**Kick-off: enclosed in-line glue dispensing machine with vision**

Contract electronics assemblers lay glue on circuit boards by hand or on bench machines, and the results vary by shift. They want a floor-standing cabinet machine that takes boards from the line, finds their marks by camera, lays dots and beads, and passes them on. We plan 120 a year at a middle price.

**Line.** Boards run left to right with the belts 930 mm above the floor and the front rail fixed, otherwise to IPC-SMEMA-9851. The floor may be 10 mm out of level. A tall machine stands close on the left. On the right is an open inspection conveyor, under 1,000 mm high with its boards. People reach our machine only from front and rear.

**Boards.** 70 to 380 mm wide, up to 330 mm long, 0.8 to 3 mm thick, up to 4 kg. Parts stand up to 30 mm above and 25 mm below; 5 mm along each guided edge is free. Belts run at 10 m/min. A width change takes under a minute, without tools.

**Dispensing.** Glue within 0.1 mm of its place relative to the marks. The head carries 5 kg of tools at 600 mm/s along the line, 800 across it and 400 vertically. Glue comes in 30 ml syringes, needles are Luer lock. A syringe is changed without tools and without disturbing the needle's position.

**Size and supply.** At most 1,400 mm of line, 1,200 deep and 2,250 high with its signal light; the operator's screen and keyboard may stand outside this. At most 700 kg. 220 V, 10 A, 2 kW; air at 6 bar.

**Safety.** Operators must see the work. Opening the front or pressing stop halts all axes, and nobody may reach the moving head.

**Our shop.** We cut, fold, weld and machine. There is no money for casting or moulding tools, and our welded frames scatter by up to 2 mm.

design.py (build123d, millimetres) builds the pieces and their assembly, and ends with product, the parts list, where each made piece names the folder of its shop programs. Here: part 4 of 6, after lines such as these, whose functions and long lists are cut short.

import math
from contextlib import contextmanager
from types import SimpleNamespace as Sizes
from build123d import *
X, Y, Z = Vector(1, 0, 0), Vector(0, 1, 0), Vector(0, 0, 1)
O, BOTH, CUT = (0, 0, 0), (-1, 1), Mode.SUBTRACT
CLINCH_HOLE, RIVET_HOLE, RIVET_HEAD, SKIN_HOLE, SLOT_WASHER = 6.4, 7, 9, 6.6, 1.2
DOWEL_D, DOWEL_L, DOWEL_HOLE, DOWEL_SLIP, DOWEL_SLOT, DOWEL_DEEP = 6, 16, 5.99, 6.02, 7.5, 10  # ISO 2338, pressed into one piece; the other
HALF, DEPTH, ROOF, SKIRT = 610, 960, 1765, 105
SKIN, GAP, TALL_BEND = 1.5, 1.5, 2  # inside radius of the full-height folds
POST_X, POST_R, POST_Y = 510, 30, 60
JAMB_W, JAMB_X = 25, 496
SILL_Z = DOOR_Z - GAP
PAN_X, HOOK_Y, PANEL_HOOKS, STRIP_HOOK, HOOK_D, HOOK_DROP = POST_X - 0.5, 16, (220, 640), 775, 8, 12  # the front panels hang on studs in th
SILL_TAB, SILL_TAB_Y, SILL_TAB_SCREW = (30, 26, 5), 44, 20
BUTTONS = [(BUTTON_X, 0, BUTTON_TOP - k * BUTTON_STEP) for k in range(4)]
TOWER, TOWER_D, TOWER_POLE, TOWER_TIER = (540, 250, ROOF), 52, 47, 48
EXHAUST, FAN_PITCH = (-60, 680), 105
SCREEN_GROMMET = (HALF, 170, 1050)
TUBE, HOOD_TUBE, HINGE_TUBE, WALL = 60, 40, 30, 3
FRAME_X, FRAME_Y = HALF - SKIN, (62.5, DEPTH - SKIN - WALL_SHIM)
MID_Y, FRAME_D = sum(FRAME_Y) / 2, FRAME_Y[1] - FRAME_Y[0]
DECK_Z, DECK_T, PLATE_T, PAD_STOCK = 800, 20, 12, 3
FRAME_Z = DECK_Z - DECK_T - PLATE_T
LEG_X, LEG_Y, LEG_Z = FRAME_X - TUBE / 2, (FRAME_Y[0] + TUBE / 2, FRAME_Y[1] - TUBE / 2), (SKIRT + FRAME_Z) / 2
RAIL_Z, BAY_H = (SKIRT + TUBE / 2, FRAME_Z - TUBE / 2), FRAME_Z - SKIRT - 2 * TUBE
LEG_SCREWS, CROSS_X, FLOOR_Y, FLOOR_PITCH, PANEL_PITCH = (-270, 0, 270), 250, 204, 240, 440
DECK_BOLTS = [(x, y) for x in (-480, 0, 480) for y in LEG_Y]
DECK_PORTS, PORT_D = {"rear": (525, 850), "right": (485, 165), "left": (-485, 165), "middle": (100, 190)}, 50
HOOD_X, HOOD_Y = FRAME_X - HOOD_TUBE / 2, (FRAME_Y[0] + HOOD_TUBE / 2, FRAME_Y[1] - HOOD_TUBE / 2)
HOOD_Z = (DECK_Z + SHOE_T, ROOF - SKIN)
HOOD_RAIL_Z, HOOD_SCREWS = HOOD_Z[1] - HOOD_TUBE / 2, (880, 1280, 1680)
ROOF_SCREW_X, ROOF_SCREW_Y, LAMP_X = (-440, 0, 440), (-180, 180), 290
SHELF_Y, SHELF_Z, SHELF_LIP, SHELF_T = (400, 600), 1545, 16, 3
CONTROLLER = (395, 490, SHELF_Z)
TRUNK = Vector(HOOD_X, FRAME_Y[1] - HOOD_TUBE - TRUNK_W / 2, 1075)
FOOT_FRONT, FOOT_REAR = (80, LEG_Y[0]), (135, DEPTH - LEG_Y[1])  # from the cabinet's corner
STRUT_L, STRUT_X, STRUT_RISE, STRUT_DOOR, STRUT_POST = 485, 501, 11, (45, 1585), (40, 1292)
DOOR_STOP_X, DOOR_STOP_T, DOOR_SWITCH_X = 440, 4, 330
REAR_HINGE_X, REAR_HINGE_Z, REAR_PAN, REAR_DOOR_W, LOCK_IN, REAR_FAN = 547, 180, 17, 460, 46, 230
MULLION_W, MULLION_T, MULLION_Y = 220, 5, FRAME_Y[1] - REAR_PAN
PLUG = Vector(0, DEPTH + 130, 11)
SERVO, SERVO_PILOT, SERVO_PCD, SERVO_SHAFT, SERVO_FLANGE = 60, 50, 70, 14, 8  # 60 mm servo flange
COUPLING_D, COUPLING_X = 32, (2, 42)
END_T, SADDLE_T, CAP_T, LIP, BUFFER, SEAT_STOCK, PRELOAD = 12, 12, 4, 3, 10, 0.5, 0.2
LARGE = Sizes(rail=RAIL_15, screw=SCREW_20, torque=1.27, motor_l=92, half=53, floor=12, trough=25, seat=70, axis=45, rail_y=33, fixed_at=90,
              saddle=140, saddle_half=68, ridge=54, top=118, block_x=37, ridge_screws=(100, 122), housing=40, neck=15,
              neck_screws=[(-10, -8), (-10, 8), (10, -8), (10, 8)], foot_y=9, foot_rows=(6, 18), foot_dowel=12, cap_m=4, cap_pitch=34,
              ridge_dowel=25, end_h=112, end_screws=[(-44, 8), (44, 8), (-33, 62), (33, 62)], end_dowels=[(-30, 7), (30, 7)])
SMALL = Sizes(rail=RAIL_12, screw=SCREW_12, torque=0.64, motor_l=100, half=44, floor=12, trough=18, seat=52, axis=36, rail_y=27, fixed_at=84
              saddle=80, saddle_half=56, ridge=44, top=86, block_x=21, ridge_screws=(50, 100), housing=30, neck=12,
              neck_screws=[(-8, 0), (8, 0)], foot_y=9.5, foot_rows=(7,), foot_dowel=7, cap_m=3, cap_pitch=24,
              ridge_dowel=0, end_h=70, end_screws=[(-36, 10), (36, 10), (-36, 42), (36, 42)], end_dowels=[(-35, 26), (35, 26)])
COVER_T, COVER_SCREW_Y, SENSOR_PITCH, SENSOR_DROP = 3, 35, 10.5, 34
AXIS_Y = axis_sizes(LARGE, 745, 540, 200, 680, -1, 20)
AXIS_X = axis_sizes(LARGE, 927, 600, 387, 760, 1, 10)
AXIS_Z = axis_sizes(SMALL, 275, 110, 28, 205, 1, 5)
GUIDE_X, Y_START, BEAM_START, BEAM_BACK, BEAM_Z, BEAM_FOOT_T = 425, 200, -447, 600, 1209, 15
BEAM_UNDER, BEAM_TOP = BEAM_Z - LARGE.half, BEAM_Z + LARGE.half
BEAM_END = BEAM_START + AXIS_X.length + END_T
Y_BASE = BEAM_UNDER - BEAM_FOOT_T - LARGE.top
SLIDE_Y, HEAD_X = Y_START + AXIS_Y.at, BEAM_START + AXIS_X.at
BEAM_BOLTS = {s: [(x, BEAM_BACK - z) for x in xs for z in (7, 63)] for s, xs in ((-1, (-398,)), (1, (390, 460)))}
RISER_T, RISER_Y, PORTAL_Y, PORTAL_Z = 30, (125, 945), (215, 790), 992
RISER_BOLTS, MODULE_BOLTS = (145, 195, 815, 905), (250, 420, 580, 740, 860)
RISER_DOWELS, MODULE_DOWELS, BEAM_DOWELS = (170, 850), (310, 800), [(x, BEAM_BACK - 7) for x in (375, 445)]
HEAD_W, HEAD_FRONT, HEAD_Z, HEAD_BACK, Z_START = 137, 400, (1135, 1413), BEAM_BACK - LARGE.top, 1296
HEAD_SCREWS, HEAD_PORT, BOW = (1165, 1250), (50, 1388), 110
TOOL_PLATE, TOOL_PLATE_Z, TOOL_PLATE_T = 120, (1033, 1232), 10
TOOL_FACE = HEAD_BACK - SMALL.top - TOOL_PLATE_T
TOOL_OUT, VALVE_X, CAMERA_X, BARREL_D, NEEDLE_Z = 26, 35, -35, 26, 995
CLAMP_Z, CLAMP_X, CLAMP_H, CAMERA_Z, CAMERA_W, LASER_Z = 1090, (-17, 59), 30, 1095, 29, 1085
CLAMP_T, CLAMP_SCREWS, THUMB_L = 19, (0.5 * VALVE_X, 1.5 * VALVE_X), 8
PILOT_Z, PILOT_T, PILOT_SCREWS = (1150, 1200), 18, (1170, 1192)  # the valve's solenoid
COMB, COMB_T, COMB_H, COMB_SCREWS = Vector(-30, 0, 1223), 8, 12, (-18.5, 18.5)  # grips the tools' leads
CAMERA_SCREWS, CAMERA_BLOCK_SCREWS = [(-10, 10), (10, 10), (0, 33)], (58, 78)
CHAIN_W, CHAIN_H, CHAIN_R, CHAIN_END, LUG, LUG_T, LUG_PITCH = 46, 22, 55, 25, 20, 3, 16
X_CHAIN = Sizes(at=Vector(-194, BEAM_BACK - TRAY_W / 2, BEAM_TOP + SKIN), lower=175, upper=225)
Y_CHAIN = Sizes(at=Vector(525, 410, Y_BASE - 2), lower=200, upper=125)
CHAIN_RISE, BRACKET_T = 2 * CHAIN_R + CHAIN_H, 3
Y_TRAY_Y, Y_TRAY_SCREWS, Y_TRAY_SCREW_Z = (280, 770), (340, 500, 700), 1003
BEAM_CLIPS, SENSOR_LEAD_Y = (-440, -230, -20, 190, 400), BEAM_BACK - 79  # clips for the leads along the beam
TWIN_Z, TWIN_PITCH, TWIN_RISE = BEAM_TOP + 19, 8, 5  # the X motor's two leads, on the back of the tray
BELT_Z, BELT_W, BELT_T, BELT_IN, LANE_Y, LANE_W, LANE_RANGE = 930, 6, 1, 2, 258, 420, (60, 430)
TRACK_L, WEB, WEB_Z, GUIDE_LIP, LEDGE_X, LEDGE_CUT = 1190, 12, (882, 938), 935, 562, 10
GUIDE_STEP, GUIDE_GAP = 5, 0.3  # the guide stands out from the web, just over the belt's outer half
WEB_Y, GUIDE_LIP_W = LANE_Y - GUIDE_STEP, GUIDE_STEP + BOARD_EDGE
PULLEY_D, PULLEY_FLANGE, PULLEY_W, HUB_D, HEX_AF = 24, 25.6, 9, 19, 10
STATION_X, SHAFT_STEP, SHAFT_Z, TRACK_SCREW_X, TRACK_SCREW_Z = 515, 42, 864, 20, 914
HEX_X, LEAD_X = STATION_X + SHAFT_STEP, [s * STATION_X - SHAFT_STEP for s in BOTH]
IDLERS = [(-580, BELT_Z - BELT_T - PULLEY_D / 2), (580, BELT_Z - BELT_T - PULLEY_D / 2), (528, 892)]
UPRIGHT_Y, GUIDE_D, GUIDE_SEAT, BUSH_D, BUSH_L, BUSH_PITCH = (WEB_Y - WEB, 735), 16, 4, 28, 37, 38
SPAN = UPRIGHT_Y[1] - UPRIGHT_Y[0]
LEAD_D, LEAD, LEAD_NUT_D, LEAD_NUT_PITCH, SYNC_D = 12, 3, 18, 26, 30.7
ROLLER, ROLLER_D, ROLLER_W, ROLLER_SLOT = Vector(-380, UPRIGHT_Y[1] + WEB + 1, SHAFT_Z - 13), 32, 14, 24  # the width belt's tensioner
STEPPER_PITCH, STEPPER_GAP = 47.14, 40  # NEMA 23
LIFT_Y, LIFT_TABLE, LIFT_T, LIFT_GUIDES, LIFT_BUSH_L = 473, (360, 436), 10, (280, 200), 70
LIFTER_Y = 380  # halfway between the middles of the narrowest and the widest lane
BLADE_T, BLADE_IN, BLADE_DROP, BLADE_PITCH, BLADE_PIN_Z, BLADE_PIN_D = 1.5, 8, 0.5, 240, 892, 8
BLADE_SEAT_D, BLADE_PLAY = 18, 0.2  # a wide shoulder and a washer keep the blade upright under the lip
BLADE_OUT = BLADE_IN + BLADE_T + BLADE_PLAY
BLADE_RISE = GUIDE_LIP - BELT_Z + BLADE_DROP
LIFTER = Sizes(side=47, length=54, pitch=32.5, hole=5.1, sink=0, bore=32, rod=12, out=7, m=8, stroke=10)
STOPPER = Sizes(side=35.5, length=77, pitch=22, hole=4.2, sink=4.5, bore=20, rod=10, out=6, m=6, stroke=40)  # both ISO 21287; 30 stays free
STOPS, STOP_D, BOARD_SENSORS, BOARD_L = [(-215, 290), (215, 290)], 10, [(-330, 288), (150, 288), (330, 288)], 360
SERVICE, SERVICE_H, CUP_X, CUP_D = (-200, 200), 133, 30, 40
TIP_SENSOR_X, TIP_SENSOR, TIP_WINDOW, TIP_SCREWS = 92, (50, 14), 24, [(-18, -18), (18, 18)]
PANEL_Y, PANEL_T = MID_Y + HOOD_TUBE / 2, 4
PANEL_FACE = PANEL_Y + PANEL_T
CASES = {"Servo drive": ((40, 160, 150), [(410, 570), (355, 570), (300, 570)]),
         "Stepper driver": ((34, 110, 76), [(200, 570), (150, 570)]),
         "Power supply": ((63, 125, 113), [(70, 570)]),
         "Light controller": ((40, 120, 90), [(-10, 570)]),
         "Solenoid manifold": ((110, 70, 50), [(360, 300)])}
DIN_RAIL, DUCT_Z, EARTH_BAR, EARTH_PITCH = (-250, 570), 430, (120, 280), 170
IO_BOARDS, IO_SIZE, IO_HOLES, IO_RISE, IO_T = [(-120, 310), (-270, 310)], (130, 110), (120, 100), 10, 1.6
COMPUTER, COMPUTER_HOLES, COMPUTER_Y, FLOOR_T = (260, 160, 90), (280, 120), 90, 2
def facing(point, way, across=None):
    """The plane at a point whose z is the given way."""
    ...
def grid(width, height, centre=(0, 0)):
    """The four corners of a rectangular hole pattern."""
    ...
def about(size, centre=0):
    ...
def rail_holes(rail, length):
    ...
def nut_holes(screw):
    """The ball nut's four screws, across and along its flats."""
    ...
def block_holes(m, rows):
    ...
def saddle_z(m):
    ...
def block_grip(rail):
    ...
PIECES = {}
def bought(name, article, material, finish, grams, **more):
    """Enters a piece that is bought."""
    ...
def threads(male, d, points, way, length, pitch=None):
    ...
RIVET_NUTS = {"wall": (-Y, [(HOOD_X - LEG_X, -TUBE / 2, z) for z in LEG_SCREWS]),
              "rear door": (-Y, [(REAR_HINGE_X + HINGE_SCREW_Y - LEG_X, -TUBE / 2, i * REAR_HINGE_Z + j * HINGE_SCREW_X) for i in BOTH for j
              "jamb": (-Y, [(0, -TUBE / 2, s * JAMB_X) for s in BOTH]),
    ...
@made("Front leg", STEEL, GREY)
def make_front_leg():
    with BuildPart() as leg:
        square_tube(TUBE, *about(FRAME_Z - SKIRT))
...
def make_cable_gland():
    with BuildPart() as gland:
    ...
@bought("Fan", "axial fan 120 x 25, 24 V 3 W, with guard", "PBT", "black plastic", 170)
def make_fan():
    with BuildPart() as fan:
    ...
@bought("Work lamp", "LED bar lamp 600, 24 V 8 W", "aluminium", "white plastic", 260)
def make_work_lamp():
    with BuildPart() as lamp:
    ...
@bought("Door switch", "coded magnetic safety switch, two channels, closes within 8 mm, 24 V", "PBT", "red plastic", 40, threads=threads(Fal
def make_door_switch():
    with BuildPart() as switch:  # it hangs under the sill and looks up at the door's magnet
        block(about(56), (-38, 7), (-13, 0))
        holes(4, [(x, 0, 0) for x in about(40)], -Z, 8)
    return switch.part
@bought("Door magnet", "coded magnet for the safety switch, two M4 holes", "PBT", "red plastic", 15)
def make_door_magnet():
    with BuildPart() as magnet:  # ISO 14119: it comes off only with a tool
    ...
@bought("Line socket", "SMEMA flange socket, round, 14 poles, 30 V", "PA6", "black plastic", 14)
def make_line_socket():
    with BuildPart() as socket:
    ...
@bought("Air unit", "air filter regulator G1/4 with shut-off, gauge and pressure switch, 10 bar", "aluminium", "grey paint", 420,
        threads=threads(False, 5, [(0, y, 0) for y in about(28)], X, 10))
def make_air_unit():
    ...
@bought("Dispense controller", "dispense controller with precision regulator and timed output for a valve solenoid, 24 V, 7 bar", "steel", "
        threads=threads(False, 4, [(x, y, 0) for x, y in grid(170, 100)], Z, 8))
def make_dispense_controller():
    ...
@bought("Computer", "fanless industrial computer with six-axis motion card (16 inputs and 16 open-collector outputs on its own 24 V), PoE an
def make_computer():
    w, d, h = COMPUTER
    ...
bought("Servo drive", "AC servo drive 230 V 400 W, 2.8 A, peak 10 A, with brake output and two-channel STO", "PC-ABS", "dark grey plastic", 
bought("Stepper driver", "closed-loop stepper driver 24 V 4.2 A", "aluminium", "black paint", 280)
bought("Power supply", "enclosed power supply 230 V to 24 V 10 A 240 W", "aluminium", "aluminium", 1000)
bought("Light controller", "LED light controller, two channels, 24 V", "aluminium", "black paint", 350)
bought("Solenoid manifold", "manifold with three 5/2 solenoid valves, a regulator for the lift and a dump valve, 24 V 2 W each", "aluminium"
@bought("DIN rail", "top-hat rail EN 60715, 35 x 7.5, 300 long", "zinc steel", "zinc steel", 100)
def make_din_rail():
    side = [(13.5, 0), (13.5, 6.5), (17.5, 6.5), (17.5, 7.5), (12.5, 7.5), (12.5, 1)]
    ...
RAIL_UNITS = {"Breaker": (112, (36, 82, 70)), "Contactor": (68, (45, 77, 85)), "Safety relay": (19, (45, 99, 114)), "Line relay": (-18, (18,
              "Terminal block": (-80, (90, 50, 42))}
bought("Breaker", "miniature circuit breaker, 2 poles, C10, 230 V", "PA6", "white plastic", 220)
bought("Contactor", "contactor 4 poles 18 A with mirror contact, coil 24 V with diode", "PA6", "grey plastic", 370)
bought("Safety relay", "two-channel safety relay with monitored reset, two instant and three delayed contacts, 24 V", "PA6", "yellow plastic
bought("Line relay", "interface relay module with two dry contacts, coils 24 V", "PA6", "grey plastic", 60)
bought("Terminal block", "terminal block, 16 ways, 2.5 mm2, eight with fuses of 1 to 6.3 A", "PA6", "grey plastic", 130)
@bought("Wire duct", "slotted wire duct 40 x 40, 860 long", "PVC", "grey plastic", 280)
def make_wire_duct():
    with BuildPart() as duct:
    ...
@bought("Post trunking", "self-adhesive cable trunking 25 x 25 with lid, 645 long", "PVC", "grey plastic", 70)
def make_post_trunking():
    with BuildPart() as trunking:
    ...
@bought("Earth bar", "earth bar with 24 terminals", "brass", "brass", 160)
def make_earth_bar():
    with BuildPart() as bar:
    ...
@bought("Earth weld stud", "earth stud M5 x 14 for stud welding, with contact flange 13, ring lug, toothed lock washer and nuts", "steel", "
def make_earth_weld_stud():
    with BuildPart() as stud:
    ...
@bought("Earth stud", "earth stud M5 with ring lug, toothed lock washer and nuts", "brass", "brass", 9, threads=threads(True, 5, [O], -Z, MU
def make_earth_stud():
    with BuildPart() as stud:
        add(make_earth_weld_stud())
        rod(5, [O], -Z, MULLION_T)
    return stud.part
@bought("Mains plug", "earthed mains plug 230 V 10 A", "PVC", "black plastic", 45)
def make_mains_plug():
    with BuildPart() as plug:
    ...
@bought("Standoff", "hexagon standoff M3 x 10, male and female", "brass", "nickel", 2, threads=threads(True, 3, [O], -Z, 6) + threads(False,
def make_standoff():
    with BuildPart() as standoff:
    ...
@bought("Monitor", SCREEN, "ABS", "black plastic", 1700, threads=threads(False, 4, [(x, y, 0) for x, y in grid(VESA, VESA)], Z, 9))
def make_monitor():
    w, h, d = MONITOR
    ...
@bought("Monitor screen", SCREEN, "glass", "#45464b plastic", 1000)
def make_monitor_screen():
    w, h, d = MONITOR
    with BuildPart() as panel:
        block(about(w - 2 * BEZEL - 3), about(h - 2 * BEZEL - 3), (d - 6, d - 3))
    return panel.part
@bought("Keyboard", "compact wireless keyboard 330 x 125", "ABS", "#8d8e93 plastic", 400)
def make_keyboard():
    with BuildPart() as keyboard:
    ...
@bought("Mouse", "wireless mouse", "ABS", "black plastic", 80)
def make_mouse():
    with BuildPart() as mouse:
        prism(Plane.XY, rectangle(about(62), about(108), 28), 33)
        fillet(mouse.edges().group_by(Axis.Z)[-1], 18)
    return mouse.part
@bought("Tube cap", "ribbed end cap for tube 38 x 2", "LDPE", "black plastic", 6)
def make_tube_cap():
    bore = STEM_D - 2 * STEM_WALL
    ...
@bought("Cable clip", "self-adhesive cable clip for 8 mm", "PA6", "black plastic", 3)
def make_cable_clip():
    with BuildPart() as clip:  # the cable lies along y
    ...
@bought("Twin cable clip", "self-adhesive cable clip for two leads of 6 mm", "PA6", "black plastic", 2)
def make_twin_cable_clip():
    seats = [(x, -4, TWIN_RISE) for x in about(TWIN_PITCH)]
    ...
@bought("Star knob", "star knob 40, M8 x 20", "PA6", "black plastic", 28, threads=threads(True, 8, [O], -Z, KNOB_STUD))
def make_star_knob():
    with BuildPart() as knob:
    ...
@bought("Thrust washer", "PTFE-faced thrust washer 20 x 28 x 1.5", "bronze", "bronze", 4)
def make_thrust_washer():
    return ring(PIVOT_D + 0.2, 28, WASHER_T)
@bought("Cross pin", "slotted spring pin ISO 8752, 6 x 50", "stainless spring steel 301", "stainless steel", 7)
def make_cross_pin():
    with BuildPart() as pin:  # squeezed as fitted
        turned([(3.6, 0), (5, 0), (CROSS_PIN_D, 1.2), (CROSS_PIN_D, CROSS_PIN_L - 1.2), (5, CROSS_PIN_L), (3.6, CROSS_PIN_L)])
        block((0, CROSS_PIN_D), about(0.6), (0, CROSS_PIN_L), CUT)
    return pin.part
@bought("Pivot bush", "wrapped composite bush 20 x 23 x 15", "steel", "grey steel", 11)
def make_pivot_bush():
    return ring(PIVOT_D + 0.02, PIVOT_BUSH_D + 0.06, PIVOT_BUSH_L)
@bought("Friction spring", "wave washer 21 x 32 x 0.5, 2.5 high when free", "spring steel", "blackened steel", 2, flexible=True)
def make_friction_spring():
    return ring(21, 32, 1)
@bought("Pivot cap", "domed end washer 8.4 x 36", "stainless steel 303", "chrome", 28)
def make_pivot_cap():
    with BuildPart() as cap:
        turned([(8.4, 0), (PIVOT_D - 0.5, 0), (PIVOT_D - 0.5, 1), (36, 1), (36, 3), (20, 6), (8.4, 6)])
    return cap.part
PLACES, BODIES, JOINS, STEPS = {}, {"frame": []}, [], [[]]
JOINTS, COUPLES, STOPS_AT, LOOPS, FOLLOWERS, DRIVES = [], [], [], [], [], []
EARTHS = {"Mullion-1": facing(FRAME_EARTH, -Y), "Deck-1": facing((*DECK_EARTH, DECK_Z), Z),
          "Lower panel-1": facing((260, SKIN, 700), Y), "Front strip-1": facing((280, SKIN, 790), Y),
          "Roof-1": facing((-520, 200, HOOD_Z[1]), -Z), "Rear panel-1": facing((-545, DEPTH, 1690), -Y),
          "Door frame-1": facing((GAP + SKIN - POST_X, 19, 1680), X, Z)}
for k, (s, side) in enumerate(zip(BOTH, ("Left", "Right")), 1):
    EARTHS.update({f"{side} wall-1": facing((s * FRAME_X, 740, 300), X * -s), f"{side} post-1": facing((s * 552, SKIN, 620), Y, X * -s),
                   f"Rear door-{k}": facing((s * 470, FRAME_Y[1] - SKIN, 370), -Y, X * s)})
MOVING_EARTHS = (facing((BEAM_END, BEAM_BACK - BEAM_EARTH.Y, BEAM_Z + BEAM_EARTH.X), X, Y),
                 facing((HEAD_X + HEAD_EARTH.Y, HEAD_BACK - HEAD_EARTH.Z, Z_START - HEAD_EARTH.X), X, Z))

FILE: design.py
class Bench:
    """Places copies in a unit's own coordinates, on one body, and notes the step that fits them."""

    def __init__(self, body="frame", plane=Plane.XY):
        self.body, self.plane = body, plane

    def on(self, body):
        return Bench(body, self.plane)

    def point(self, p):
        return self.plane.from_local_coords(Vector(p))

    def way(self, w):
        return self.point(w) - self.plane.origin

    def place(self, piece, at=O):
        PLACES.setdefault(piece, []).append(self.plane.location * (at.location if isinstance(at, Plane) else Pos(Vector(at))))
        name = f"{piece}-{len(PLACES[piece])}"
        BODIES.setdefault(self.body, []).append(name)
        return name

    def step(self, names, way, travel=60, **more):
        STEPS[-1].append({"put": list(names), "from": list(self.way(way)), "travel": travel, **more})
        return names

    def put(self, piece, at=O, way=Z, travel=60, **joins):
        """One copy; joins name the copies that it is pressed, welded or clamped to."""
        name = self.step([self.place(piece, at)], way, travel)[0]
        for kind, others in joins.items():
            join(kind, name, *others)
        return name

    def put_all(self, piece, places, way, travel=60):
        return self.step([self.place(piece, at) for at in places], way, travel)

    def screws(self, kind, m, length, points, way, pivot=False):
        """Screws whose heads bear at the points and look along way; those at a pivot or on a driven body are locked."""
        driven = self.body not in ("frame", "arm") and "door" not in self.body
        piece = f"{SCREW_NAMES[kind]} M{m}x{length}" + ", thread lock" * (pivot or driven)
        PIECES[piece] = {"bought": f"{kind} M{m}x{length}"}
        if kind == LOW:
            bought(piece, f"low head cap screw DIN 7984 M{m} x {length}", "steel", "blackened steel", round(1 + length / 8, 1), threads=threads(True, m, [O], -Z, length))
        return self.put_all(piece, [facing(p, way) for p in points], way, length + 2)

    def tighten(self, hub, plane):
        """The screws of a clamping hub."""
        self.screws(CAP, hub.m, hub.screw, [plane.from_local_coords((hub.x, hub.m, z)) for z in hub.screws], plane.y_dir)

    def nuts(self, m, points, way):
        return self.put_all(f"Nut M{m}", [facing(p, way) for p in points], way, 10)

    def slot_nut(self, point, way):
        """The washer and lock nut of an M5 screw that is set in a slot."""
        self.put("Slot washer", facing(point, way), way, 20)
        self.put("Nut M5", facing(point + way * SLOT_WASHER, way), way, 20)

    def clinch(self, sheet, points, way):
        join("press", sheet, *self.put_all("Clinch nut", [facing(p, way) for p in points], way, 5))

    def rivet_nuts(self, tube, *uses):
        """They are set after the frame is painted."""
        piece, number = tube.rsplit("-", 1)
        b = Bench(self.body, Plane(PLACES[piece][int(number) - 1]))
        for way, points in (RIVET_NUTS[use] for use in uses):
            join("crimp", tube, *b.put_all("Rivet nut", [facing(p, way) for p in points], way, 12))

    def earth(self, sheet):
        """The stud is welded on and masked before the sheet is painted."""
        join("weld", sheet, Bench(self.body).put("Earth weld stud", EARTHS[sheet], EARTHS[sheet].z_dir, 5))
        return sheet

    def dowels(self, piece, way, *points):
        """Pins pressed half into a piece's face."""
        for point in points:
            self.put("Dowel", facing(Vector(point) - way * DOWEL_L / 2, way), way, 20, press=[piece])

    def bearing(self, number, at, way, inner_body, outer_body, travel=40):
        return self.step([self.on(inner_body).place(f"Bearing {number} inner", at), self.on(outer_body).place(f"Bearing {number} outer", at)], way, travel)

    def joint(self, name, kind, moves, at, axis, **more):
        JOINTS.append({"name": name, "type": kind, "on": self.body, "moves": moves, "at": list(self.point(at)), "axis": list(self.way(axis)), **more})

    @contextmanager
    def group(self, name, way, travel):
        """What is built aside and then fitted as one."""
        STEPS.append([])
        yield
        steps = STEPS.pop()
        STEPS[-1].append({"group": name, "steps": steps})
        self.step(["@" + name], way, travel)


def join(kind, name, *others):
    JOINS.extend([name, other, kind] for other in others)


def by_way(*moves):
    """The last step takes several straight moves, given from its place outward."""
    step = STEPS[-1][-1]
    del step["from"], step["travel"]
    step["path"] = [list(move) for move in moves]


def stop(joint, at, *between):
    STOPS_AT.append({"joint": joint, "at": at, "between": list(between)})


CABINET = Bench()


def fit_base():
    """MIG-welded tube frame on four levelling feet."""
    b, legs, rails, posts = CABINET, {}, {}, []

    def leg(i, j):
        legs[i, j] = b.put("Rear leg" if j > 0 else "Front leg", facing((i * LEG_X, LEG_Y[j > 0], LEG_Z), Z * (-i * j), X * i), Y * j, 80)

    def face(j):
        leg(-1, j)
        for z in RAIL_Z:
            rails[j, z] = b.put("Long rail", facing((0, LEG_Y[j > 0], z), X * j, Z), Y * j, 80, weld=[legs[-1, j]])
        leg(1, j)
        join("weld", legs[1, j], *[rails[j, z] for z in RAIL_Z])

    face(-1)
    cross = {(x, z): b.put("Cross rail", facing((x, MID_Y, z), Y, Z), Y) for x in (-LEG_X, -CROSS_X, CROSS_X, LEG_X) for z in RAIL_Z}
    face(1)
    for i in BOTH:
        for z in RAIL_Z:
            join("weld", cross[i * LEG_X, z], legs[i, -1], legs[i, 1])
            join("weld", cross[i * CROSS_X, z], rails[-1, z], rails[1, z])
        posts.append(b.put("Panel post", (i * CROSS_X, MID_Y, LEG_Z), X * i, 80, weld=[cross[i * CROSS_X, z] for z in RAIL_Z]))
    b.put("Mullion", (0, FRAME_Y[1] - REAR_PAN - MULLION_T / 2, LEG_Z), Y, weld=[rails[1, z] for z in RAIL_Z])
    for x, y in DECK_BOLTS:
        b.put("Deck pad", (x, y, FRAME_Z), weld=[rails[1 if y > MID_Y else -1, RAIL_Z[1]]])
    for (i, j), name in legs.items():
        corner = (i * HALF, DEPTH * (j > 0), SKIRT - PLATE_T / 2)
        b.put("Rear foot plate" if j > 0 else "Foot plate", facing(corner, Z * (i * j), X * -i), -Z, weld=[name, rails[j, RAIL_Z[0]], cross[i * LEG_X, RAIL_Z[0]]])
    for (_, j), name in legs.items():
        b.rivet_nuts(name, "wall", *["rear door"] * (j > 0))
    for z in RAIL_Z:
        b.rivet_nuts(rails[-1, z], "jamb")
    for x in about(2 * CROSS_X):
        b.rivet_nuts(cross[x, RAIL_Z[0]], "floor")
    for name in posts:
        b.rivet_nuts(name, "plate")
    feet = [(i * (HALF - foot[0]), y) for i in BOTH for foot, y in zip((FOOT_FRONT, FOOT_REAR), LEG_Y)]
    for k, (x, y) in enumerate(feet, 1):
        with b.group(f"foot {k}", -Z, 40):
            b.put("Levelling foot", (x, y, 0))
            b.put("Nut M16", facing((x, y, SKIRT - PLATE_T), -Z))


def fit_electrics():
    """The floor, the computer and the plate with drives, safety circuit and I/O boards."""
    b, top = CABINET, SKIRT + TUBE
    ears = [COMPUTER_AT + Vector(p) for p in grid(*COMPUTER_HOLES)]
    for s, side in zip(BOTH, ("front", "rear")):
        with b.group(f"{side} floor", X, 1300):
            floor = b.put("Floor", facing((0, MID_Y + s * FLOOR_Y, top), Z, X * s))
            if s > 0:
                b.clinch(floor, [p - Z * FLOOR_T for p in ears], -Z)
        STEPS[-1][-1]["turn"] = {"at": [0, MID_Y + s * 2 * FLOOR_Y, top], "axis": list(X * -s), "angle": 60}  # it comes in tilted, and is laid down
        by_way(Z * 5, Y * s * -60, X * 1300)
        b.screws(BUTTON, 5, 12, [(x, y, top + FLOOR_T) for x, y in grid(2 * CROSS_X, FLOOR_PITCH, (0, MID_Y + s * FLOOR_Y))], Z)

    def face(x, z, out=0):
        return x, PANEL_FACE + out, z

    with b.group("electrical plate", X, 1200):
        b.put("Electrical plate", (0, PANEL_Y, 0))
        for name, (_, places) in CASES.items():
            b.put_all(name, [facing(face(*p), Y) for p in places], Y)
        b.put("Earth bar", facing(face(*EARTH_BAR), Y), Y)
        b.screws(BUTTON, 4, 8, [face(*p, 3) for p in PANEL_M4["cases"] + PANEL_M4["earth"]], Y)
        rail = b.put("DIN rail", facing(face(*DIN_RAIL), Y), Y)
        b.screws(BUTTON, 4, 8, [face(*p, 1) for p in PANEL_M4["rail"]], Y)
        for name, (x, _) in RAIL_UNITS.items():
            b.put(name, facing(face(DIN_RAIL[0] + x, DIN_RAIL[1]), Y), Y, snap=[rail])
        b.put("Wire duct", facing(face(0, DUCT_Z), Y), Y)
        b.screws(BUTTON, 4, 8, [face(*p, 2) for p in PANEL_M4["duct"]], Y)
        b.put_all("Standoff", [facing(face(*p), Y) for p in IO_POSTS], Y)
        b.put_all("IO board", [facing(face(*p, IO_RISE), Y, -X) for p in IO_BOARDS], Y)
        b.screws(CAP, 3, 6, [face(*p, IO_RISE + IO_T) for p in IO_POSTS], Y)
    by_way(Y * 30, X * 1200)
    b.screws(BUTTON, 5, 16, [face(*p) for p in grid(2 * CROSS_X, PANEL_PITCH, (0, LEG_Z))], Y)
    b.put("Earth stud", EARTHS["Mullion-1"], -Y)
    b.put("Mains plug", PLUG)
    b.put("Computer", COMPUTER_AT)
    b.screws(BUTTON, 5, 8, [p + Z * 2 for p in ears], Z)


COMPUTER_AT = Vector(0, MID_Y + FLOOR_Y + COMPUTER_Y, SKIRT + TUBE + FLOOR_T)


def fit_track(b, edge, side, label):
    """A conveyor rail with its three idlers and its clamp blade; edge is its web's face, and side the way to the lane."""
    rail = b.put("Conveyor rail", facing((0, edge, BELT_Z), Z, X * side))
    idlers, way = [], Y * side
    for k, (x, z) in enumerate(IDLERS, 1):
        name, root = f"{label} idler {k}", Vector(x, edge, z)
        b.put("Idler spacer", facing(root, way), way)
        with b.group(name, way, 30):
            pulley = b.on(name).put("Idler pulley", facing(root + way * 0.5, way))
            _, outer = b.bearing("625", facing(root + way * (IDLER_SHOULDER + 0.5), way), way, b.body, name)
            join("press", outer, pulley)
        b.screws(LOW, 5, 30 if k < 3 else 16, [root + way * (IDLER_SHOULDER + 5.5)], way, pivot=True)
        if k < 3:
            b.slot_nut(root - way * WEB, -way)
        b.joint(name, "hinge", name, root + way * 5, Y)
        idlers.append((name, pulley))
    name, root, rise = f"{label} blade", Vector(0, edge, BLADE_PIN_Z), BLADE_RISE
    seats = [root + X * x for x in about(BLADE_PITCH)]
    pins = b.put_all("Blade spacer", [facing(p, way) for p in seats], way)
    blade = b.on(name).put("Clamp blade", facing(root + way * (BLADE_IN + BLADE_PLAY / 2), way, X * -side), way)
    b.put_all("Slot washer", [facing(p + way * BLADE_OUT, way) for p in seats], way, 20)
    b.put_all("Blade screw, thread lock", [facing(p + way * (BLADE_OUT + SLOT_WASHER), way) for p in seats], way, 25)
    b.joint(name, "slide", name, root + way * (BLADE_IN + 1), Z, range=[0, rise])
    stop(name, 0, blade, pins[0])
    stop(name, rise, blade, rail)
    FOLLOWERS.append({"joint": name, "between": [blade, "Lift table-1"], "toward": -1})
    return rail, idlers


def fit_stepper(x, body, shaft):
    """A stepper on four spacers in front of an upright, coupled to a shaft."""
    b, back = CABINET, UPRIGHT_Y[0] - WEB
    face, corners = Vector(x, back - STEPPER_GAP, SHAFT_Z), grid(STEPPER_PITCH, STEPPER_PITCH, (x, SHAFT_Z))
    hub = b.on(body).put("Stepper coupling", facing(face + Y * 9, Y, -X), -Y, clamp=[shaft])
    b.put_all("Stepper spacer", [facing((u, back, v), -Y) for u, v in corners], -Y)
    motor = b.step([b.place("Stepper motor", facing(face, Y, -X)), b.on(body).place("Stepper shaft", facing(face, Y, -X))], -Y, 30)
    join("clamp", hub, motor[1])
    b.screws(CAP, 5, 55, [(u, face.Y - 5, v) for u, v in corners], -Y)
    b.on(body).tighten(STEPPER_HUB, facing(face + Y * 9, Y, -X))
    return motor


def fit_conveyor():
    """Two edge belts on a hexagon shaft; the rear rail slides on two shafts, set by two linked screws."""
    b, rear, (front_y, rear_y), edge = CABINET, CABINET.on("rear rail"), UPRIGHT_Y, LANE_Y + LANE_W + GUIDE_STEP
    stations, spin, width = about(2 * STATION_X), ("left width screw", "right width screw"), [w - LANE_W for w in LANE_RANGE]
    shafts = [(LEAD_X[0], spin[0]), (LEAD_X[1], spin[1]), (HEX_X, "belt shaft")]
    _, front_idlers = fit_track(b, WEB_Y, 1, "front")
    b.put_all("Upright", [facing((x, front_y, SHAFT_Z), Y, -X) for x in stations], -Y)
    b.screws(CAP, 5, 20, [(x, front_y - WEB, TRACK_SCREW_Z) for x in TRACK_SCREWS], -Y)
    guides = b.put_all("Width guide", [facing((x, front_y - GUIDE_SEAT, SHAFT_Z), Y) for x in stations], Y)
    b.screws(CAP, 6, 20, [(x, front_y - WEB, SHAFT_Z) for x in stations], -Y)
    turning = {}
    for x, body in shafts:  # each bearing is pressed on its journal and slides in its seat
        with b.group(body, Y, 60):
            turning[body] = b.on(body).put("Width screw" if body in spin else "Hexagon shaft", facing((x, front_y, SHAFT_Z), Y))
            join("press", b.bearing("608", facing((x, front_y, SHAFT_Z), -Y), -Y, body, "frame")[0], turning[body])
    drive = b.on("belt shaft")
    front_pulley = drive.put("Drive pulley", facing((HEX_X, WEB_Y + 0.5 + PULLEY_W, SHAFT_Z), -Y), Y, SPAN + 20)
    drive.screws(GRUB, 4, 4, [(HEX_X, WEB_Y + 0.5 + PULLEY_W + HUB_L / 2, SHAFT_Z + HEX_AF / 2 + 4)], Z)
    back = edge + 2 * WEB
    collars = facing((STATION_X, back + 6 - BUSH_L + width[0], SHAFT_Z), -Y), facing((STATION_X, back + 6 + width[1], SHAFT_Z), Y, -X)
    near = b.put("Stop collar", collars[0], Y, SPAN, clamp=[guides[1]])
    b.tighten(COLLAR_HUB, collars[0])
    with b.group("rear rail", Y, 140):
        _, rear_idlers = fit_track(rear, edge, -1, "rear")
        rear.put_all("Rail carrier", [facing((x, edge + WEB, SHAFT_Z), -Y) for x in stations], Y)
        rear.screws(CAP, 5, 20, [(x, back, TRACK_SCREW_Z) for x in TRACK_SCREWS], Y)
        bushes = rear.put_all("Ball bush", [facing((x, back, SHAFT_Z), -Y) for x in stations], Y)
        rear.screws(CAP, 4, 16, [(x + d, back + 6, SHAFT_Z) for x in stations for d in about(BUSH_PITCH)], Y)
        nuts = rear.put_all("Width nut", [facing((x, back, SHAFT_Z), -Y) for x in LEAD_X], Y)
        rear.screws(CAP, 4, 16, [(x, back + 5, z) for x in LEAD_X for z in about(LEAD_NUT_PITCH, SHAFT_Z)], Y)
        hub, _ = b.bearing("6902", facing((HEX_X, edge + WEB, SHAFT_Z), Y), -Y, "sliding pulley", "rear rail")
        keeper_at = Vector(STATION_X + HUB_KEEPER.X, edge + WEB, SHAFT_Z + HUB_KEEPER.Y)
        rear.put("Large washer", facing(keeper_at, -Y), -Y)
        rear.screws(BUTTON, 6, 10, [keeper_at - Y * 1.6], -Y)
        rear_pulley = b.on("sliding pulley").put("Drive pulley", facing((HEX_X, edge - 0.5, SHAFT_Z), -Y), -Y, press=[hub])
        b.on("sliding pulley").put("Circlip", facing((HEX_X, edge + WEB + JOURNAL_L, SHAFT_Z), Y), Y, 20, snap=[rear_pulley])
    far = b.put("Stop collar", collars[1], Y, clamp=[guides[1]])
    b.tighten(COLLAR_HUB, collars[1])
    for x, body in shafts:
        join("press", b.bearing("608", facing((x, rear_y, SHAFT_Z), Y), Y, body, "frame")[0], turning[body])
    b.put_all("Upright", [facing((x, rear_y, SHAFT_Z), -Y) for x in stations], Y)
    b.screws(CAP, 6, 20, [(x, rear_y + WEB, SHAFT_Z) for x in stations], Y)
    wheels = [b.on(body).put("Width pulley", facing((x, rear_y + WEB + 2, SHAFT_Z), Y), Y) for x, body in shafts[:2]]
    for x, body in shafts[:2]:
        b.on(body).screws(GRUB, 4, 6, [(x, rear_y + WEB + 18, SHAFT_Z + SHAFT_END / 2 + 6)], Z)
    belts = [b.place("Width belt", (0, ROLLER.Y + ROLLER_W / 2, SHAFT_Z)),
             b.place("Conveyor belt", (0, WEB_Y + BELT_IN + BELT_W / 2, BELT_Z)), rear.place("Conveyor belt", (0, edge - BELT_IN - BELT_W / 2, BELT_Z))]
    STEPS[-1].extend({"put": [belt], "in_place": "wound"} for belt in belts)  # the flat belts are spliced in place, the toothed one goes on with its pulleys
    belt_motor, width_motor = fit_stepper(HEX_X, "belt shaft", turning["belt shaft"]), fit_stepper(LEAD_X[0], spin[0], turning[spin[0]])

    b.joint("conveyor", "hinge", "belt shaft", (HEX_X, front_y, SHAFT_Z), Y)
    b.joint("width", "slide", "rear rail", (STATION_X, back, SHAFT_Z), Y, range=width)
    drive.joint("pulley slide", "slide", "sliding pulley", (HEX_X, edge, SHAFT_Z), Y, range=width)
    LOOPS.append({"between": ["sliding pulley", "rear rail"], "at": [HEX_X, edge + WEB + 3.5, SHAFT_Z], "axis": list(Y)})
    stop("width", width[0], bushes[1], near)
    stop("width", width[1], bushes[1], far)
    for x, body in shafts[:2]:
        b.joint(body, "hinge", body, (x, front_y, SHAFT_Z), Y)
    COUPLES.extend({"follows": body, "drive": "width", "ratio": -360 / LEAD, "between": [turning[body], nut], "unit": True} for body, nut in zip(spin, nuts))
    COUPLES.append({"follows": spin[1], "drive": spin[0], "between": wheels[::-1], "belt": belts[0]})
    for idlers, pulley, belt in ((front_idlers, front_pulley, belts[1]), (rear_idlers, rear_pulley, belts[2])):
        COUPLES.extend({"follows": name, "drive": "conveyor", "between": [idler, pulley], "belt": belt, "crossed": name.endswith("3")} for name, idler in idlers)
    DRIVES.append({"joint": "conveyor", "by": belt_motor, "rated": 0.8, "peak": 1.2, "speed": 760})  # 10 m a minute
    DRIVES.append({"joint": "width", "by": width_motor, "rated": 500, "peak": 750, "speed": 10})  # the screws pass 30 %, and lock themselves


def fit_tensioner():
    """A roller inside the width belt is pushed down its slot."""
    b, seat = CABINET, facing(ROLLER, Y)
    b.put("Tensioner bracket", (ROLLER.X, ROLLER.Y, DECK_Z), Z, 150)
    b.screws(BUTTON, 4, 8, [(x, y, DECK_Z + BRACKET_T) for x, y in DECK_M4["tensioner"]], Z)
    _, roller = b.step([b.place("Tensioner hub", seat), b.on("tensioner").place("Tensioner roller", seat)], Y)
    b.screws(CAP, 5, 25, [ROLLER + Y * ROLLER_W], Y, pivot=True)
    b.slot_nut(ROLLER - Y * BRACKET_T, -Y)
    b.joint("tensioner", "hinge", "tensioner", ROLLER + Y * ROLLER_W / 2, Y)
    COUPLES.append({"follows": "tensioner", "drive": "left width screw", "between": [roller, "Width pulley-1"], "belt": "Width belt-1"})


def fit_cylinder(unit, c, x, y, name, speed):
    """Rated at 5 bar, peak at 6."""
    b, area = CABINET, math.pi * c.bore ** 2 / 4
    pair = b.step([b.place(f"{unit} cylinder", (x, y, DECK_Z)), b.on(name).place(f"{unit} cylinder rod", (x, y, DECK_Z))], Z)
    b.joint(name, "slide", name, (x, y, DECK_Z + c.length), Z, range=[0, c.stroke])
    DRIVES.append({"joint": name, "by": pair, "rated": round(0.5 * area), "peak": round(0.6 * area), "speed": speed})
    for end in (0, c.stroke):
        stop(name, end, *pair[::-1])


TIP_SENSOR_AT = Vector(SERVICE[0] + TIP_SENSOR_X, SERVICE[1], DECK_Z + SERVICE_H)


def fit_deck():
    """The deck with lift, board stops, conveyor, service cups and risers, built on trestles."""
    b, lift = CABINET, CABINET.on("lift")
    with b.group("deck", Z, 100):
        deck = b.put("Deck", (0, MID_Y, DECK_Z))
        join("snap", deck, *b.put_all("Deck grommet", [(x, y, DECK_Z) for x, y in DECK_PORTS.values()], Z))
        b.put("Earth stud", EARTHS[deck])
        b.put_all("Board sensor", [(x, y, DECK_Z) for x, y in BOARD_SENSORS], Z)
        b.screws(CAP, 3, 8, [(x, y, DECK_Z + 3) for x, y in DECK_M3], Z)
        fit_cylinder("Lift", LIFTER, 0, LIFTER_Y, "lift", 50)
        b.screws(CAP, 5, 60, [(x, y, DECK_Z + LIFTER.length) for x, y in grid(LIFTER.pitch, LIFTER.pitch, (0, LIFTER_Y))], Z)
        b.put_all("Long ball bush", [facing((x, y, DECK_Z), -Z) for x, y in LIFT_BUSHES], Z, 80)
        b.screws(CAP, 4, 12, [(x, y, DECK_Z + 6) for x, y in DECK_M4["bushes"]], Z)
        with b.group("lift table", Z, 150):
            lift.put("Lift table", (0, LIFT_Y, TABLE_Z))
            lift.put_all("Lift guide", [facing((x, y, TABLE_Z), -Z) for x, y in LIFT_BUSHES], -Z)
            lift.screws(CAP, 6, 16, [(x, y, TABLE_Z + LIFT_T - 6) for x, y in LIFT_BUSHES], Z)
        lift.screws(BUTTON, 8, 16, [(0, LIFTER_Y, TABLE_Z + LIFT_T - 5)], Z)
        for name, (x, y) in zip(("entry stop", "work stop"), STOPS):
            fit_cylinder("Stop", STOPPER, x, y, name, 100)
            b.on(name).put("Stop pin", (x, y, DECK_Z + STOPPER.length + STOPPER.out))  # with thread lock
        b.screws(CAP, 4, 80, [(x, y, DECK_Z + STOPPER.length - STOPPER.sink) for x, y in DECK_M4["stops"]], Z)
        with b.group("service bracket", Z, 100):
            bracket = b.put("Service bracket", (*SERVICE, DECK_Z))
            b.put("Tip sensor", TIP_SENSOR_AT)
            b.screws(BUTTON, 4, 10, [TIP_SENSOR_AT + (x, y, -BRACKET_T) for x, y in TIP_SCREWS], -Z)
        b.screws(BUTTON, 4, 8, [(x, y, DECK_Z + BRACKET_T) for x, y in DECK_M4["service"]], Z)
        cups = [b.put("Cup", (x, SERVICE[1], DECK_Z + SERVICE_H), rests=[bracket]) for x in about(2 * CUP_X, SERVICE[0])]
        b.put("Wiper sponge", (SERVICE[0] + CUP_X, SERVICE[1], DECK_Z + SERVICE_H + CUP_WALL - CUP_DEEP), rests=[cups[1]])
        with b.group("conveyor", Z, 200):
            fit_conveyor()
        fit_tensioner()
        b.screws(CAP, 6, 30, [(x, y, DECK_Z - DECK_T) for x, y in UPRIGHT_BOLTS], -Z)
        for s, name in zip(BOTH, ("Follower riser", "Drive riser")):
            b.dowels(deck, Z, *[(s * GUIDE_X, y, DECK_Z) for y in RISER_DOWELS])
            b.put(name, (s * GUIDE_X, 0, DECK_Z), Z, 200)
        b.screws(CAP, 8, 35, [(s * GUIDE_X, y, DECK_Z - DECK_T) for s in BOTH for y in RISER_BOLTS], -Z)
    b.screws(CAP, 10, 30, [(x, y, DECK_Z) for x, y in DECK_BOLTS], Z)


def fit_rail(b, name, a, y):
    """One profile rail. The master is pushed against its shoulder; the others are tightened as the saddle is run along them."""
    m = a.m
    b.put(f"{name} rail", (a.middle, y, m.seat))
    b.screws(CAP, m.rail.m, m.rail.screw, [(a.middle + x, y, m.seat + m.rail.tall - m.rail.sink) for x in rail_holes(m.rail, a.rail_l)], Z)


def fit_blocks(b, name, a, y):
    for s in BOTH:
        b.put(f"{name} guide block", (a.at + s * a.m.block_x, y, a.m.seat), X, a.length)


def fit_module(name, a, b, body_piece, moving, speed):
    """A screw module: body, rails, the screw in its bearings, saddle, motor, sensors and cover."""
    m, s, prefix = a.m, a.m.screw, "" if a.m is LARGE else "Z "
    slide, spin, width = b.on(moving), b.on(f"{name} screw"), a.m.screw.bearing[2]
    shoulder, nut_x = m.fixed_at - 2 * LIP, a.at - m.housing / 2
    cap_x = shoulder - 2 * width

    def on_axis(x, way=1):
        return facing((x, 0, m.axis), X * way, Y * way)

    body = b.put(body_piece)
    for point in housing_dowels(a):
        b.dowels(body, Z, point)
    b.dowels(body, -X, *[(0, y, z) for y, z in m.end_dowels])
    for y in about(2 * m.rail_y):
        fit_rail(b, name, a, y)
    with b.group(f"{name} screw", Z, 120):
        screw, nut = b.step([spin.place(f"{name} ball screw", on_axis(shoulder)), slide.place(f"{name} ball nut", on_axis(nut_x))], Z)
        slide.put(sized(prefix, "nut housing"), on_axis(nut_x), X, a.length)
        slide.screws(CAP, s.m, s.bolt, [(nut_x - s.flange_t, y, m.axis + z) for y, z in nut_holes(s)], -X)
        with b.group(f"{name} fixed bearing", -X, 100):
            fixed = b.put(sized(prefix, "fixed bearing housing"), on_axis(m.fixed_at, -1))
            near = b.put(sized(prefix, "buffer"), on_axis(m.fixed_at - LIP), X, press=[fixed])
            for k in (0, 1):
                b.bearing("708" if prefix else "7002", on_axis(shoulder - k * width, -1), -X, spin.body, b.body)
            b.put(sized(prefix, "bearing cap"), on_axis(cap_x, -1), -X)
            b.screws(CAP, m.cap_m, 10, [(cap_x - CAP_T, y, z) for y, z in grid(m.cap_pitch, m.cap_pitch, (0, m.axis))], -X)
        spin.put(sized(prefix, "lock nut"), on_axis(cap_x, -1), -X)
        hub = spin.put(sized(prefix, "screw coupling"), on_axis(COUPLING_X[0]), -X, clamp=[screw])
        with b.group(f"{name} floating bearing", X, 40):
            floating = b.put(sized(prefix, "floating bearing housing"), on_axis(a.float_at))
            far = b.put(sized(prefix, "buffer"), on_axis(a.float_at + LIP, -1), -X, press=[floating])
            inner, outer = b.bearing("608" if prefix else "6002", on_axis(floating_bearing_at(a)), X, spin.body, b.body)
        join("press", *((outer, floating) if prefix else (inner, screw)))
        spin.put(sized(prefix, "circlip"), on_axis(floating_bearing_at(a) + width + ring_play(m)), X, 20, snap=[screw])
    b.screws(CAP, s.m, 16, [(x, y, s.m + 0.5) for x, y in housing_screws(a)], -Z)
    for y in about(2 * m.rail_y):
        fit_blocks(slide, name, a, y)
    with b.group(f"{name} saddle", Z, 60):
        seat = Vector(a.at, 0, saddle_z(m))
        slide.dowels(slide.put(sized(prefix, "saddle"), seat), Z, *[(a.at + x, y, m.top) for x, y in ridge_dowels(m)])
        for mouth, way, _ in SADDLE_GREASE * (m is LARGE):
            slide.put("Grease nipple", facing(seat + mouth, -way), -way, 10)
    slide.screws(CAP, m.rail.m, m.rail.block_screw, [(a.at + x, y, saddle_z(m) + block_grip(m.rail)) for x, y in block_holes(m, about(2 * m.rail_y))], Z)
    slide.screws(CAP, s.m, 16, [(a.at + x, y, saddle_z(m) + SADDLE_T - neck_sink(m)) for x, y in m.neck_screws], Z)
    b.put(sized(prefix, "motor plate"), facing(O, -X, -Y), -X)
    b.screws(CAP, 5, 16, [(5.5 - END_T, y, z) for y, z in m.end_screws], -X)
    flange = facing((-END_T, 0, m.axis), X, Z * (1 if name == "Y" else -1))
    motor = b.step([b.place(sized(prefix, "servo motor"), flange), spin.place(sized(prefix, "servo rotor"), flange)], -X, 40)
    join("clamp", hub, motor[1])
    b.screws(CAP, 5, 16, [(-END_T - SERVO_FLANGE, y, m.axis + z) for y, z in SERVO_HOLES], -X)
    spin.tighten(SERVO_HUB, on_axis(COUPLING_X[0]))
    out = Y * a.side
    b.put_all("Axis sensor", [facing((x, a.side * m.half, saddle_z(m) - SENSOR_DROP), out, X * -a.side) for x in a.sensors], out)
    b.screws(CAP, 3, 25, [Vector(p) + out * 18 for p in sensor_screws(a)], out)
    if m is LARGE:
        b.put("End plate", facing((a.length, 0, 0), X, Y), X)
        b.screws(CAP, 5, 16, [(a.length + END_T - 5.5, y, z) for y, z in m.end_screws], X)
        b.put(f"{name} cover", (0, 0, m.end_h))
        b.screws(BUTTON, 4, 10, [(x, y, m.end_h + COVER_T) for x, y in cover_screws(a)], Z)

    b.joint(name, "slide", moving, (a.at, m.rail_y, m.seat + m.rail.tall / 2), X, range=a.range)
    b.joint(f"{name} screw", "hinge", spin.body, (shoulder - width, 0, m.axis), X)
    COUPLES.append({"follows": f"{name} screw", "drive": name, "ratio": -360 / s.lead, "between": [screw, nut], "unit": True})
    stop(name, a.range[0], nut, near)
    stop(name, a.range[1], nut, far)
    force = 2 * math.pi * 0.9 * m.torque * 1000 / s.lead
    DRIVES.append({"joint": name, "by": motor, "rated": round(force), "peak": round(2.9 * force), "speed": speed, "brake": name == "Z"})


def fit_chain(b, chain, way, moving):
    """The ends of a cable chain: one is screwed to the tray, the other to the bracket."""
    b = Bench(b.body, facing(chain.at, Z, way))
    b.put("Chain end", (chain.lower, 0, 0), Z, 40)
    b.screws(FLUSH, 4, 12, [(chain.lower + LUG / 2, y, LUG_T) for y in about(LUG_PITCH)], Z)
    if chain is Y_CHAIN:  # the X chain's screws go on into the beam
        b.nuts(4, [(chain.lower + LUG / 2, y, -2) for y in about(LUG_PITCH)], -Z)
    b.on(moving).put("Chain end", facing((chain.upper, 0, CHAIN_RISE), -Z), -X, 100)
    b.on(moving).screws(FLUSH, 4, 12, [(chain.upper + LUG / 2, y, CHAIN_RISE - LUG_T) for y in about(LUG_PITCH)], -Z)
    b.on(moving).nuts(4, [(chain.upper + LUG / 2, y, CHAIN_RISE + BRACKET_T) for y in about(LUG_PITCH)], Z)

def fit_gantry():
    b, beam, head = CABINET, CABINET.on("beam"), CABINET.on("head")
    follower = Bench("frame", facing((-GUIDE_X, Y_START, Y_BASE), Z, Y))
    fit_rail(follower, "Y", AXIS_Y, 0)
    fit_blocks(follower.on("beam"), "Y", AXIS_Y, 0)
    b.dowels("Drive riser-1", Z, *[(GUIDE_X, y, Y_BASE) for y in MODULE_DOWELS])
    with b.group("Y module", Z, 100):
        fit_module("Y", AXIS_Y, Bench("frame", facing((GUIDE_X, Y_START, Y_BASE), Z, Y)), "Y body", "beam", 800)
    b.screws(CAP, 6, 40, [(GUIDE_X, y, PORTAL_Z) for y in MODULE_BOLTS], -Z)
    seat = Vector(-GUIDE_X, SLIDE_Y, BEAM_UNDER - FOLLOWER_H)
    beam.put("Follower foot", seat)
    beam.put_all("Grease nipple", [facing(seat + mouth, -way) for mouth, way, _ in FOLLOWER_GREASE], -X, 10)
    beam.screws(CAP, 4, 30, [(x - GUIDE_X, SLIDE_Y + y, BEAM_UNDER - FOLLOWER_H + 25.5) for y, x in block_holes(LARGE, [0])], Z)
    with b.group("beam", Z, 400):
        fit_module("X", AXIS_X, Bench("beam", facing((BEAM_START, BEAM_BACK, BEAM_Z), -Y)), "Beam", "head", 600)
        beam.dowels("Beam-1", -Z, *[(x, y, BEAM_UNDER) for x, y in BEAM_DOWELS])
        beam.put("Drive foot", (GUIDE_X, SLIDE_Y, BEAM_UNDER - BEAM_FOOT_T), -Z)
        beam.screws(CAP, 6, 20, [(x, y, BEAM_UNDER - 9) for x, y in BEAM_BOLTS[1]], -Z)
    beam.screws(CAP, 5, 25, [(GUIDE_X + x, SLIDE_Y + y, Y_BASE + saddle_z(LARGE) + 5.5) for y, x in grid(*LARGE.ridge_screws)], -Z)
    by_way(Z * -70, Y * 500)
    beam.screws(CAP, 6, 40, [(x, y, BEAM_UNDER - 29) for x, y in BEAM_BOLTS[-1]], -Z)
    by_way(Z * -70, Y * 500)
    b.put("Y chain tray", (GUIDE_X + RISER_T / 2, 0, Y_CHAIN.at.Z), X)
    b.screws(BUTTON, 5, 10, [(GUIDE_X + RISER_T / 2 + 2, y, Y_TRAY_SCREW_Z) for y in Y_TRAY_SCREWS], X)
    with b.group("Z module", -Y, 100):
        fit_module("Z", AXIS_Z, Bench("head", facing((HEAD_X, HEAD_BACK, Z_START), -Y, -Z)), "Z body", "tool plate", 400)
    head.screws(CAP, 5, 25, [(x, BEAM_BACK - saddle_z(LARGE) - 5.5, z) for x, z in grid(*LARGE.ridge_screws, (HEAD_X, BEAM_Z))], Y)
    head.put("X chain bracket", (HEAD_X, HEAD_BACK, Z_START))
    head.screws(BUTTON, 4, 10, [(HEAD_X + x, HEAD_BACK + BRACKET_T, z) for x, z in HEAD_BRACKET_SCREWS], Y)
    tray = beam.put("X chain tray", (0, X_CHAIN.at.Y, BEAM_TOP), Y)
    beam.screws(BUTTON, 4, 8, [(x, y, BEAM_TOP + SKIN) for x, y in X_TRAY_SCREWS], Z)
    join("glue", tray, *beam.put_all("Twin cable clip", [facing((x, BEAM_BACK, TWIN_Z), Y, Z) for x in BEAM_CLIPS], Y))
    join("glue", "Beam-1", *beam.put_all("Cable clip", [facing((x, SENSOR_LEAD_Y, BEAM_TOP), Z, Y) for x in BEAM_CLIPS[1:-1]], Z))
    beam.put("Y chain bracket", (BEAM_END, Y_CHAIN.at.Y + Y_CHAIN.upper + LUG / 2, Y_CHAIN.at.Z + CHAIN_RISE), X)
    beam.screws(BUTTON, 4, 10, [(BEAM_END + BRACKET_T, BEAM_BACK - w, BEAM_Z + v) for v, w in END_BRACKET_SCREWS], X)
    for bench, stud in zip((beam, head), MOVING_EARTHS):
        bench.put("Earth stud", stud, X, 10)
    fit_chain(b, Y_CHAIN, Y, "beam")
    fit_chain(beam, X_CHAIN, X, "head")
    cover = head.put("Head cover", (HEAD_X, HEAD_FRONT, HEAD_Z[0]), -Y, 100)
    for s in BOTH:
        head.screws(BUTTON, 4, 8, [(HEAD_X + s * HEAD_W / 2, HEAD_BACK - SMALL.floor / 2, z) for z in HEAD_SCREWS], X * s)
    head.put("Wall grommet", facing((HEAD_X + HEAD_PORT[0], HEAD_FRONT, HEAD_PORT[1]), -Y), -Y, snap=[cover])


def fit_tools():
    """Tool plate with valve, syringe, camera and height sensor."""
    b = Bench("tool plate", facing((HEAD_X, TOOL_FACE, 0), Z))
    b.put("Tool plate", facing((0, 0, TOOL_PLATE_Z[0]), -Y), -Y)
    b.screws(CAP, 5, 16, [(x, 5.5, z) for x, z in TOOL_PLATE_SCREWS], -Y)
    cradle = b.put("Valve cradle", (0, 0, CLAMP_Z), -Y)
    b.screws(CAP, 4, 16, [(x, -8, CLAMP_Z) for x in (0, VALVE_X)], -Y)
    valve = b.put("Dispensing valve", (VALVE_X, -TOOL_OUT, NEEDLE_Z), -Y)
    join("clamp", valve, cradle, b.put("Valve clamp", (0, 0, CLAMP_Z), -Y))
    b.screws(CAP, 4, 25, [(x, -TOOL_OUT - CLAMP_T, CLAMP_Z) for x in CLAMP_SCREWS], -Y)
    syringe = b.put("Syringe", (0, -TOOL_OUT, SYRINGE_Z), Z)
    b.put("Thumb screw", facing((0, -TOOL_OUT - BARREL_D / 2 - THUMB_L, CLAMP_Z), -Y), -Y, 15)
    b.put("Hose fitting", (0, -TOOL_OUT, SYRINGE_Z + HOSE_SEAT), -Z, 15, press=[syringe])  # a Luer taper with its lock thread, as on the needle
    b.put("Needle", (VALVE_X, -TOOL_OUT, NEEDLE_Z), -Z, 15, press=[valve])  # an ISO 80369-7 Luer taper with its lock thread
    with b.group("camera", -Y, 80):
        b.put("Camera", (CAMERA_X, -TOOL_OUT, CAMERA_Z))
        b.put("Lens", (CAMERA_X, -TOOL_OUT, CAMERA_Z), -Z)
        b.put("Ring light", (CAMERA_X, -TOOL_OUT, CAMERA_Z - LENS_L), -Z)
        b.put("Camera block", facing((CAMERA_X, 0, CAMERA_Z), -Y), Y)
        b.screws(CAP, 3, 10, [(CAMERA_X + x, -4.5, CAMERA_Z + z) for x, z in CAMERA_SCREWS], Y)
    b.screws(CAP, 4, 20, [(CAMERA_X, -CAMERA_BLOCK_T, CAMERA_Z + z) for z in CAMERA_BLOCK_SCREWS], -Y)
    b.put("Valve solenoid", (VALVE_X, 0, PILOT_Z[0]), -Y)
    b.screws(CAP, 3, 25, [(VALVE_X, -PILOT_T, z) for z in PILOT_SCREWS], -Y)
    b.put("Lead clamp", COMB, -Y)
    b.screws(CAP, 3, 16, [COMB + (x, -COMB_T, 0) for x in COMB_SCREWS], -Y)
    b.put("Height sensor", (-TOOL_PLATE / 2, TOOL_PLATE_T / 2, LASER_Z), -X)
    b.screws(CAP, 3, 25, [(-TOOL_PLATE / 2 - 20, TOOL_PLATE_T / 2, z) for z in about(37, LASER_Z)], -X)


def fit_hood():
    """MIG-welded tube frame with the hanging shelf, bolted to the deck."""
    b, posts, rails = CABINET, {}, {}

    def post(i, j):
        posts[i, j] = b.put("Hood arm post" if i > j else "Hood post", facing((i * HOOD_X, HOOD_Y[j > 0], HOOD_Z[0]), Z, X * -j), Y * j)

    def face(j):
        post(-1, j)
        rails[j] = b.put("Hood long rail", facing((0, HOOD_Y[j > 0], HOOD_RAIL_Z), X * j, Z))
        post(1, j)
        join("weld", rails[j], posts[-1, j], posts[1, j])

    with b.group("hood frame", Z, 700):
        face(-1)
        sides = {i: b.put("Hood side rail", facing((i * HOOD_X, MID_Y, HOOD_RAIL_Z), Y, Z)) for i in BOTH}
        face(1)
        for (i, j), shoe in zip(((i, j) for i in BOTH for j in BOTH), SHOES):
            join("weld", posts[i, j], sides[i], b.put("Hood shoe", shoe, -Z))
        hinge_rail = b.put("Hinge rail", facing((0, FRAME_Y[0] - HINGE_TUBE / 2, HOOD_Z[1] - HINGE_TUBE / 2), -X, Z), -Y, weld=[rails[-1]])
        hangers = [b.put("Shelf hanger", (i * (HOOD_X - HOOD_TUBE), SHELF_Y[0] + 2 * SHELF_T + HOOD_TUBE / 2, SHELF_Z), -Z, weld=[sides[i]]) for i in BOTH]
        b.put("Shelf", (0, SHELF_Y[0], SHELF_Z), -Z, weld=hangers)
        for name in posts.values():
            b.rivet_nuts(name, "upper wall")
        for s in BOTH:
            b.rivet_nuts(rails[s], "roof")
            b.rivet_nuts(sides[s], "roof side")
        b.rivet_nuts(rails[-1], "upper jamb", "lamp")
        b.rivet_nuts(hinge_rail, "door")
    for x, y in SHOE_SCREWS:
        b.screws(CAP, 8, 20, [(x, y, HOOD_Z[0])], Z)
    b.put("Post trunking", TRUNK, -Y, glue=[posts[1, 1]])
    b.put("Dispense controller", CONTROLLER)
    b.screws(BUTTON, 4, 8, [(x, y, SHELF_Z - SHELF_T) for x, y in grid(170, 100, CONTROLLER)], -Z)
    b.put("Work lamp", facing((0, HOOD_Y[0], HOOD_Z[1] - HOOD_TUBE), -Z), -Z)
    b.screws(BUTTON, 5, 12, [(s * LAMP_X, HOOD_Y[0], HOOD_Z[1] - HOOD_TUBE - 2) for s in BOTH], -Z)


def fit_fan(b, plane):
    """A fan behind a grille; the plane lies on the sheet's outer face."""
    b = Bench(b.body, Plane(b.plane.location * plane.location))
    b.put("Fan", facing((0, 0, -SKIN), -Z), -Z)
    b.screws(BUTTON, 4, 35, [(x, y, 0) for x, y in grid(FAN_PITCH, FAN_PITCH)], Z)
    b.nuts(4, [(x, y, -SKIN - 25) for x, y in grid(FAN_PITCH, FAN_PITCH)], -Z)


def fit_operator(plane, body, cap, name, kind, travel, wall=SKIN):
    """A 22 mm button or switch, held by the ring nut of its contact block."""
    b = Bench("frame", plane)
    pair = b.step([b.place(body), b.on(name).place(cap)], Z)
    b.put("Contact block", facing((0, 0, -wall), -Z), -Z, 14)
    b.joint(name, kind, name, O, -Z, range=[0, travel], holds_by=pair)


def fit_skins():
    """Walls, posts, front panels and roof; their screws show only from the back and from above."""
    b, jamb = CABINET, FRAME_Y[0] - SKIN
    for k, s in enumerate(BOTH, 1):
        for z in WALL_SCREWS:
            b.put("Wall shim", facing((s * HOOD_X, FRAME_Y[1], z), Y), Y, glue=[f"Rear leg-{k}" if z < DECK_Z else f"Hood post-{k + 1}"])
    with b.group("left wall", -X, 100):
        b.earth(b.put("Left wall"))
    with b.group("right wall", X, 100):
        wall = b.earth(b.put("Right wall"))
        b.put("Wall grommet", facing(SCREEN_GROMMET, X), X, snap=[wall])
    b.screws(BUTTON, 5, 12, [(s * HOOD_X, jamb, z) for s in BOTH for z in WALL_SCREWS], -Y)
    b.screws(BUTTON, 5, 16, [(s * HOOD_X, DEPTH, LEG_Z + z) for s in BOTH for z in LEG_SCREWS], Y)
    for s, name in zip(BOTH, ("Left post", "Right post")):
        with b.group(name.lower(), -Y, 100):
            post = b.earth(b.put(name))
            b.put("Post strut plate", facing((s * POST_X, *STRUT_POST), X * -s), X * -s, weld=[post])
            b.put("Sill tab", facing((s * POST_X, SILL_TAB_Y, SILL_Z - SKIN), Z, X * -s), X * -s, weld=[post])
            seats = [Vector(s * POST_X, HOOK_Y, z) for z in (*PANEL_HOOKS, STRIP_HOOK)]
            b.clinch(post, [p + X * s * SKIN for p in seats], X * s)
            b.put_all("Hook stud", [facing(p, X * -s) for p in seats], X * -s, 10)
            if s > 0:
                for point, operator in zip(BUTTONS, OPERATORS):
                    fit_operator(facing(point, -Y), *operator)
        b.screws(BUTTON, 5, 12, [(s * JAMB_X, jamb, z) for z in (*RAIL_Z, HOOD_RAIL_Z)], -Y)
    with b.group("lower panel", -Y, 100):
        b.earth(b.put("Lower panel"))
    by_way(Z * HOOK_DROP, Y * -100)
    with b.group("front strip", -Y, 100):
        b.earth(b.put("Front strip"))
        b.put_all("Door stop", [(s * DOOR_STOP_X, BUMPER_Y, SILL_Z) for s in BOTH], Z)
        b.screws(BUTTON, 4, 6, [(x, y, SILL_Z - SKIN) for x, y in SILL_SCREWS], -Z)
        b.put_all("Door buffer", [facing((s * DOOR_STOP_X, BUMPER_Y, BUMPER_Z), -Y) for s in BOTH], -Y)
        b.put("Door switch", (DOOR_SWITCH_X, SILL_SCREW_Y, SILL_Z - SKIN), -Z)
        b.screws(BUTTON, 4, 8, [(x, y, SILL_Z) for x, y in SWITCH_SCREWS], Z)
    by_way(Z * HOOK_DROP, Y * -100)
    b.screws(BUTTON, 5, 8, STRIP_SCREWS, Z)
    with b.group("roof", Z, 100):
        b.earth(b.put("Roof", (0, 0, HOOD_Z[1])))
        fit_fan(b, facing((*EXHAUST, ROOF), Z))
        tiers = [b.place(f"Tower light {colour}", Vector(TOWER) + Z * (TOWER_POLE + k * TOWER_TIER)) for k, colour in enumerate(("green", "amber", "red"), 1)]
        b.step([b.place("Tower light base", TOWER), *tiers], Z)
        b.put("Panel nut", facing(Vector(TOWER) - Z * SKIN, -Z), -Z)
    b.screws(BUTTON, 5, 12, [(x, y, ROOF) for x, y in ROOF_SCREWS], Z)
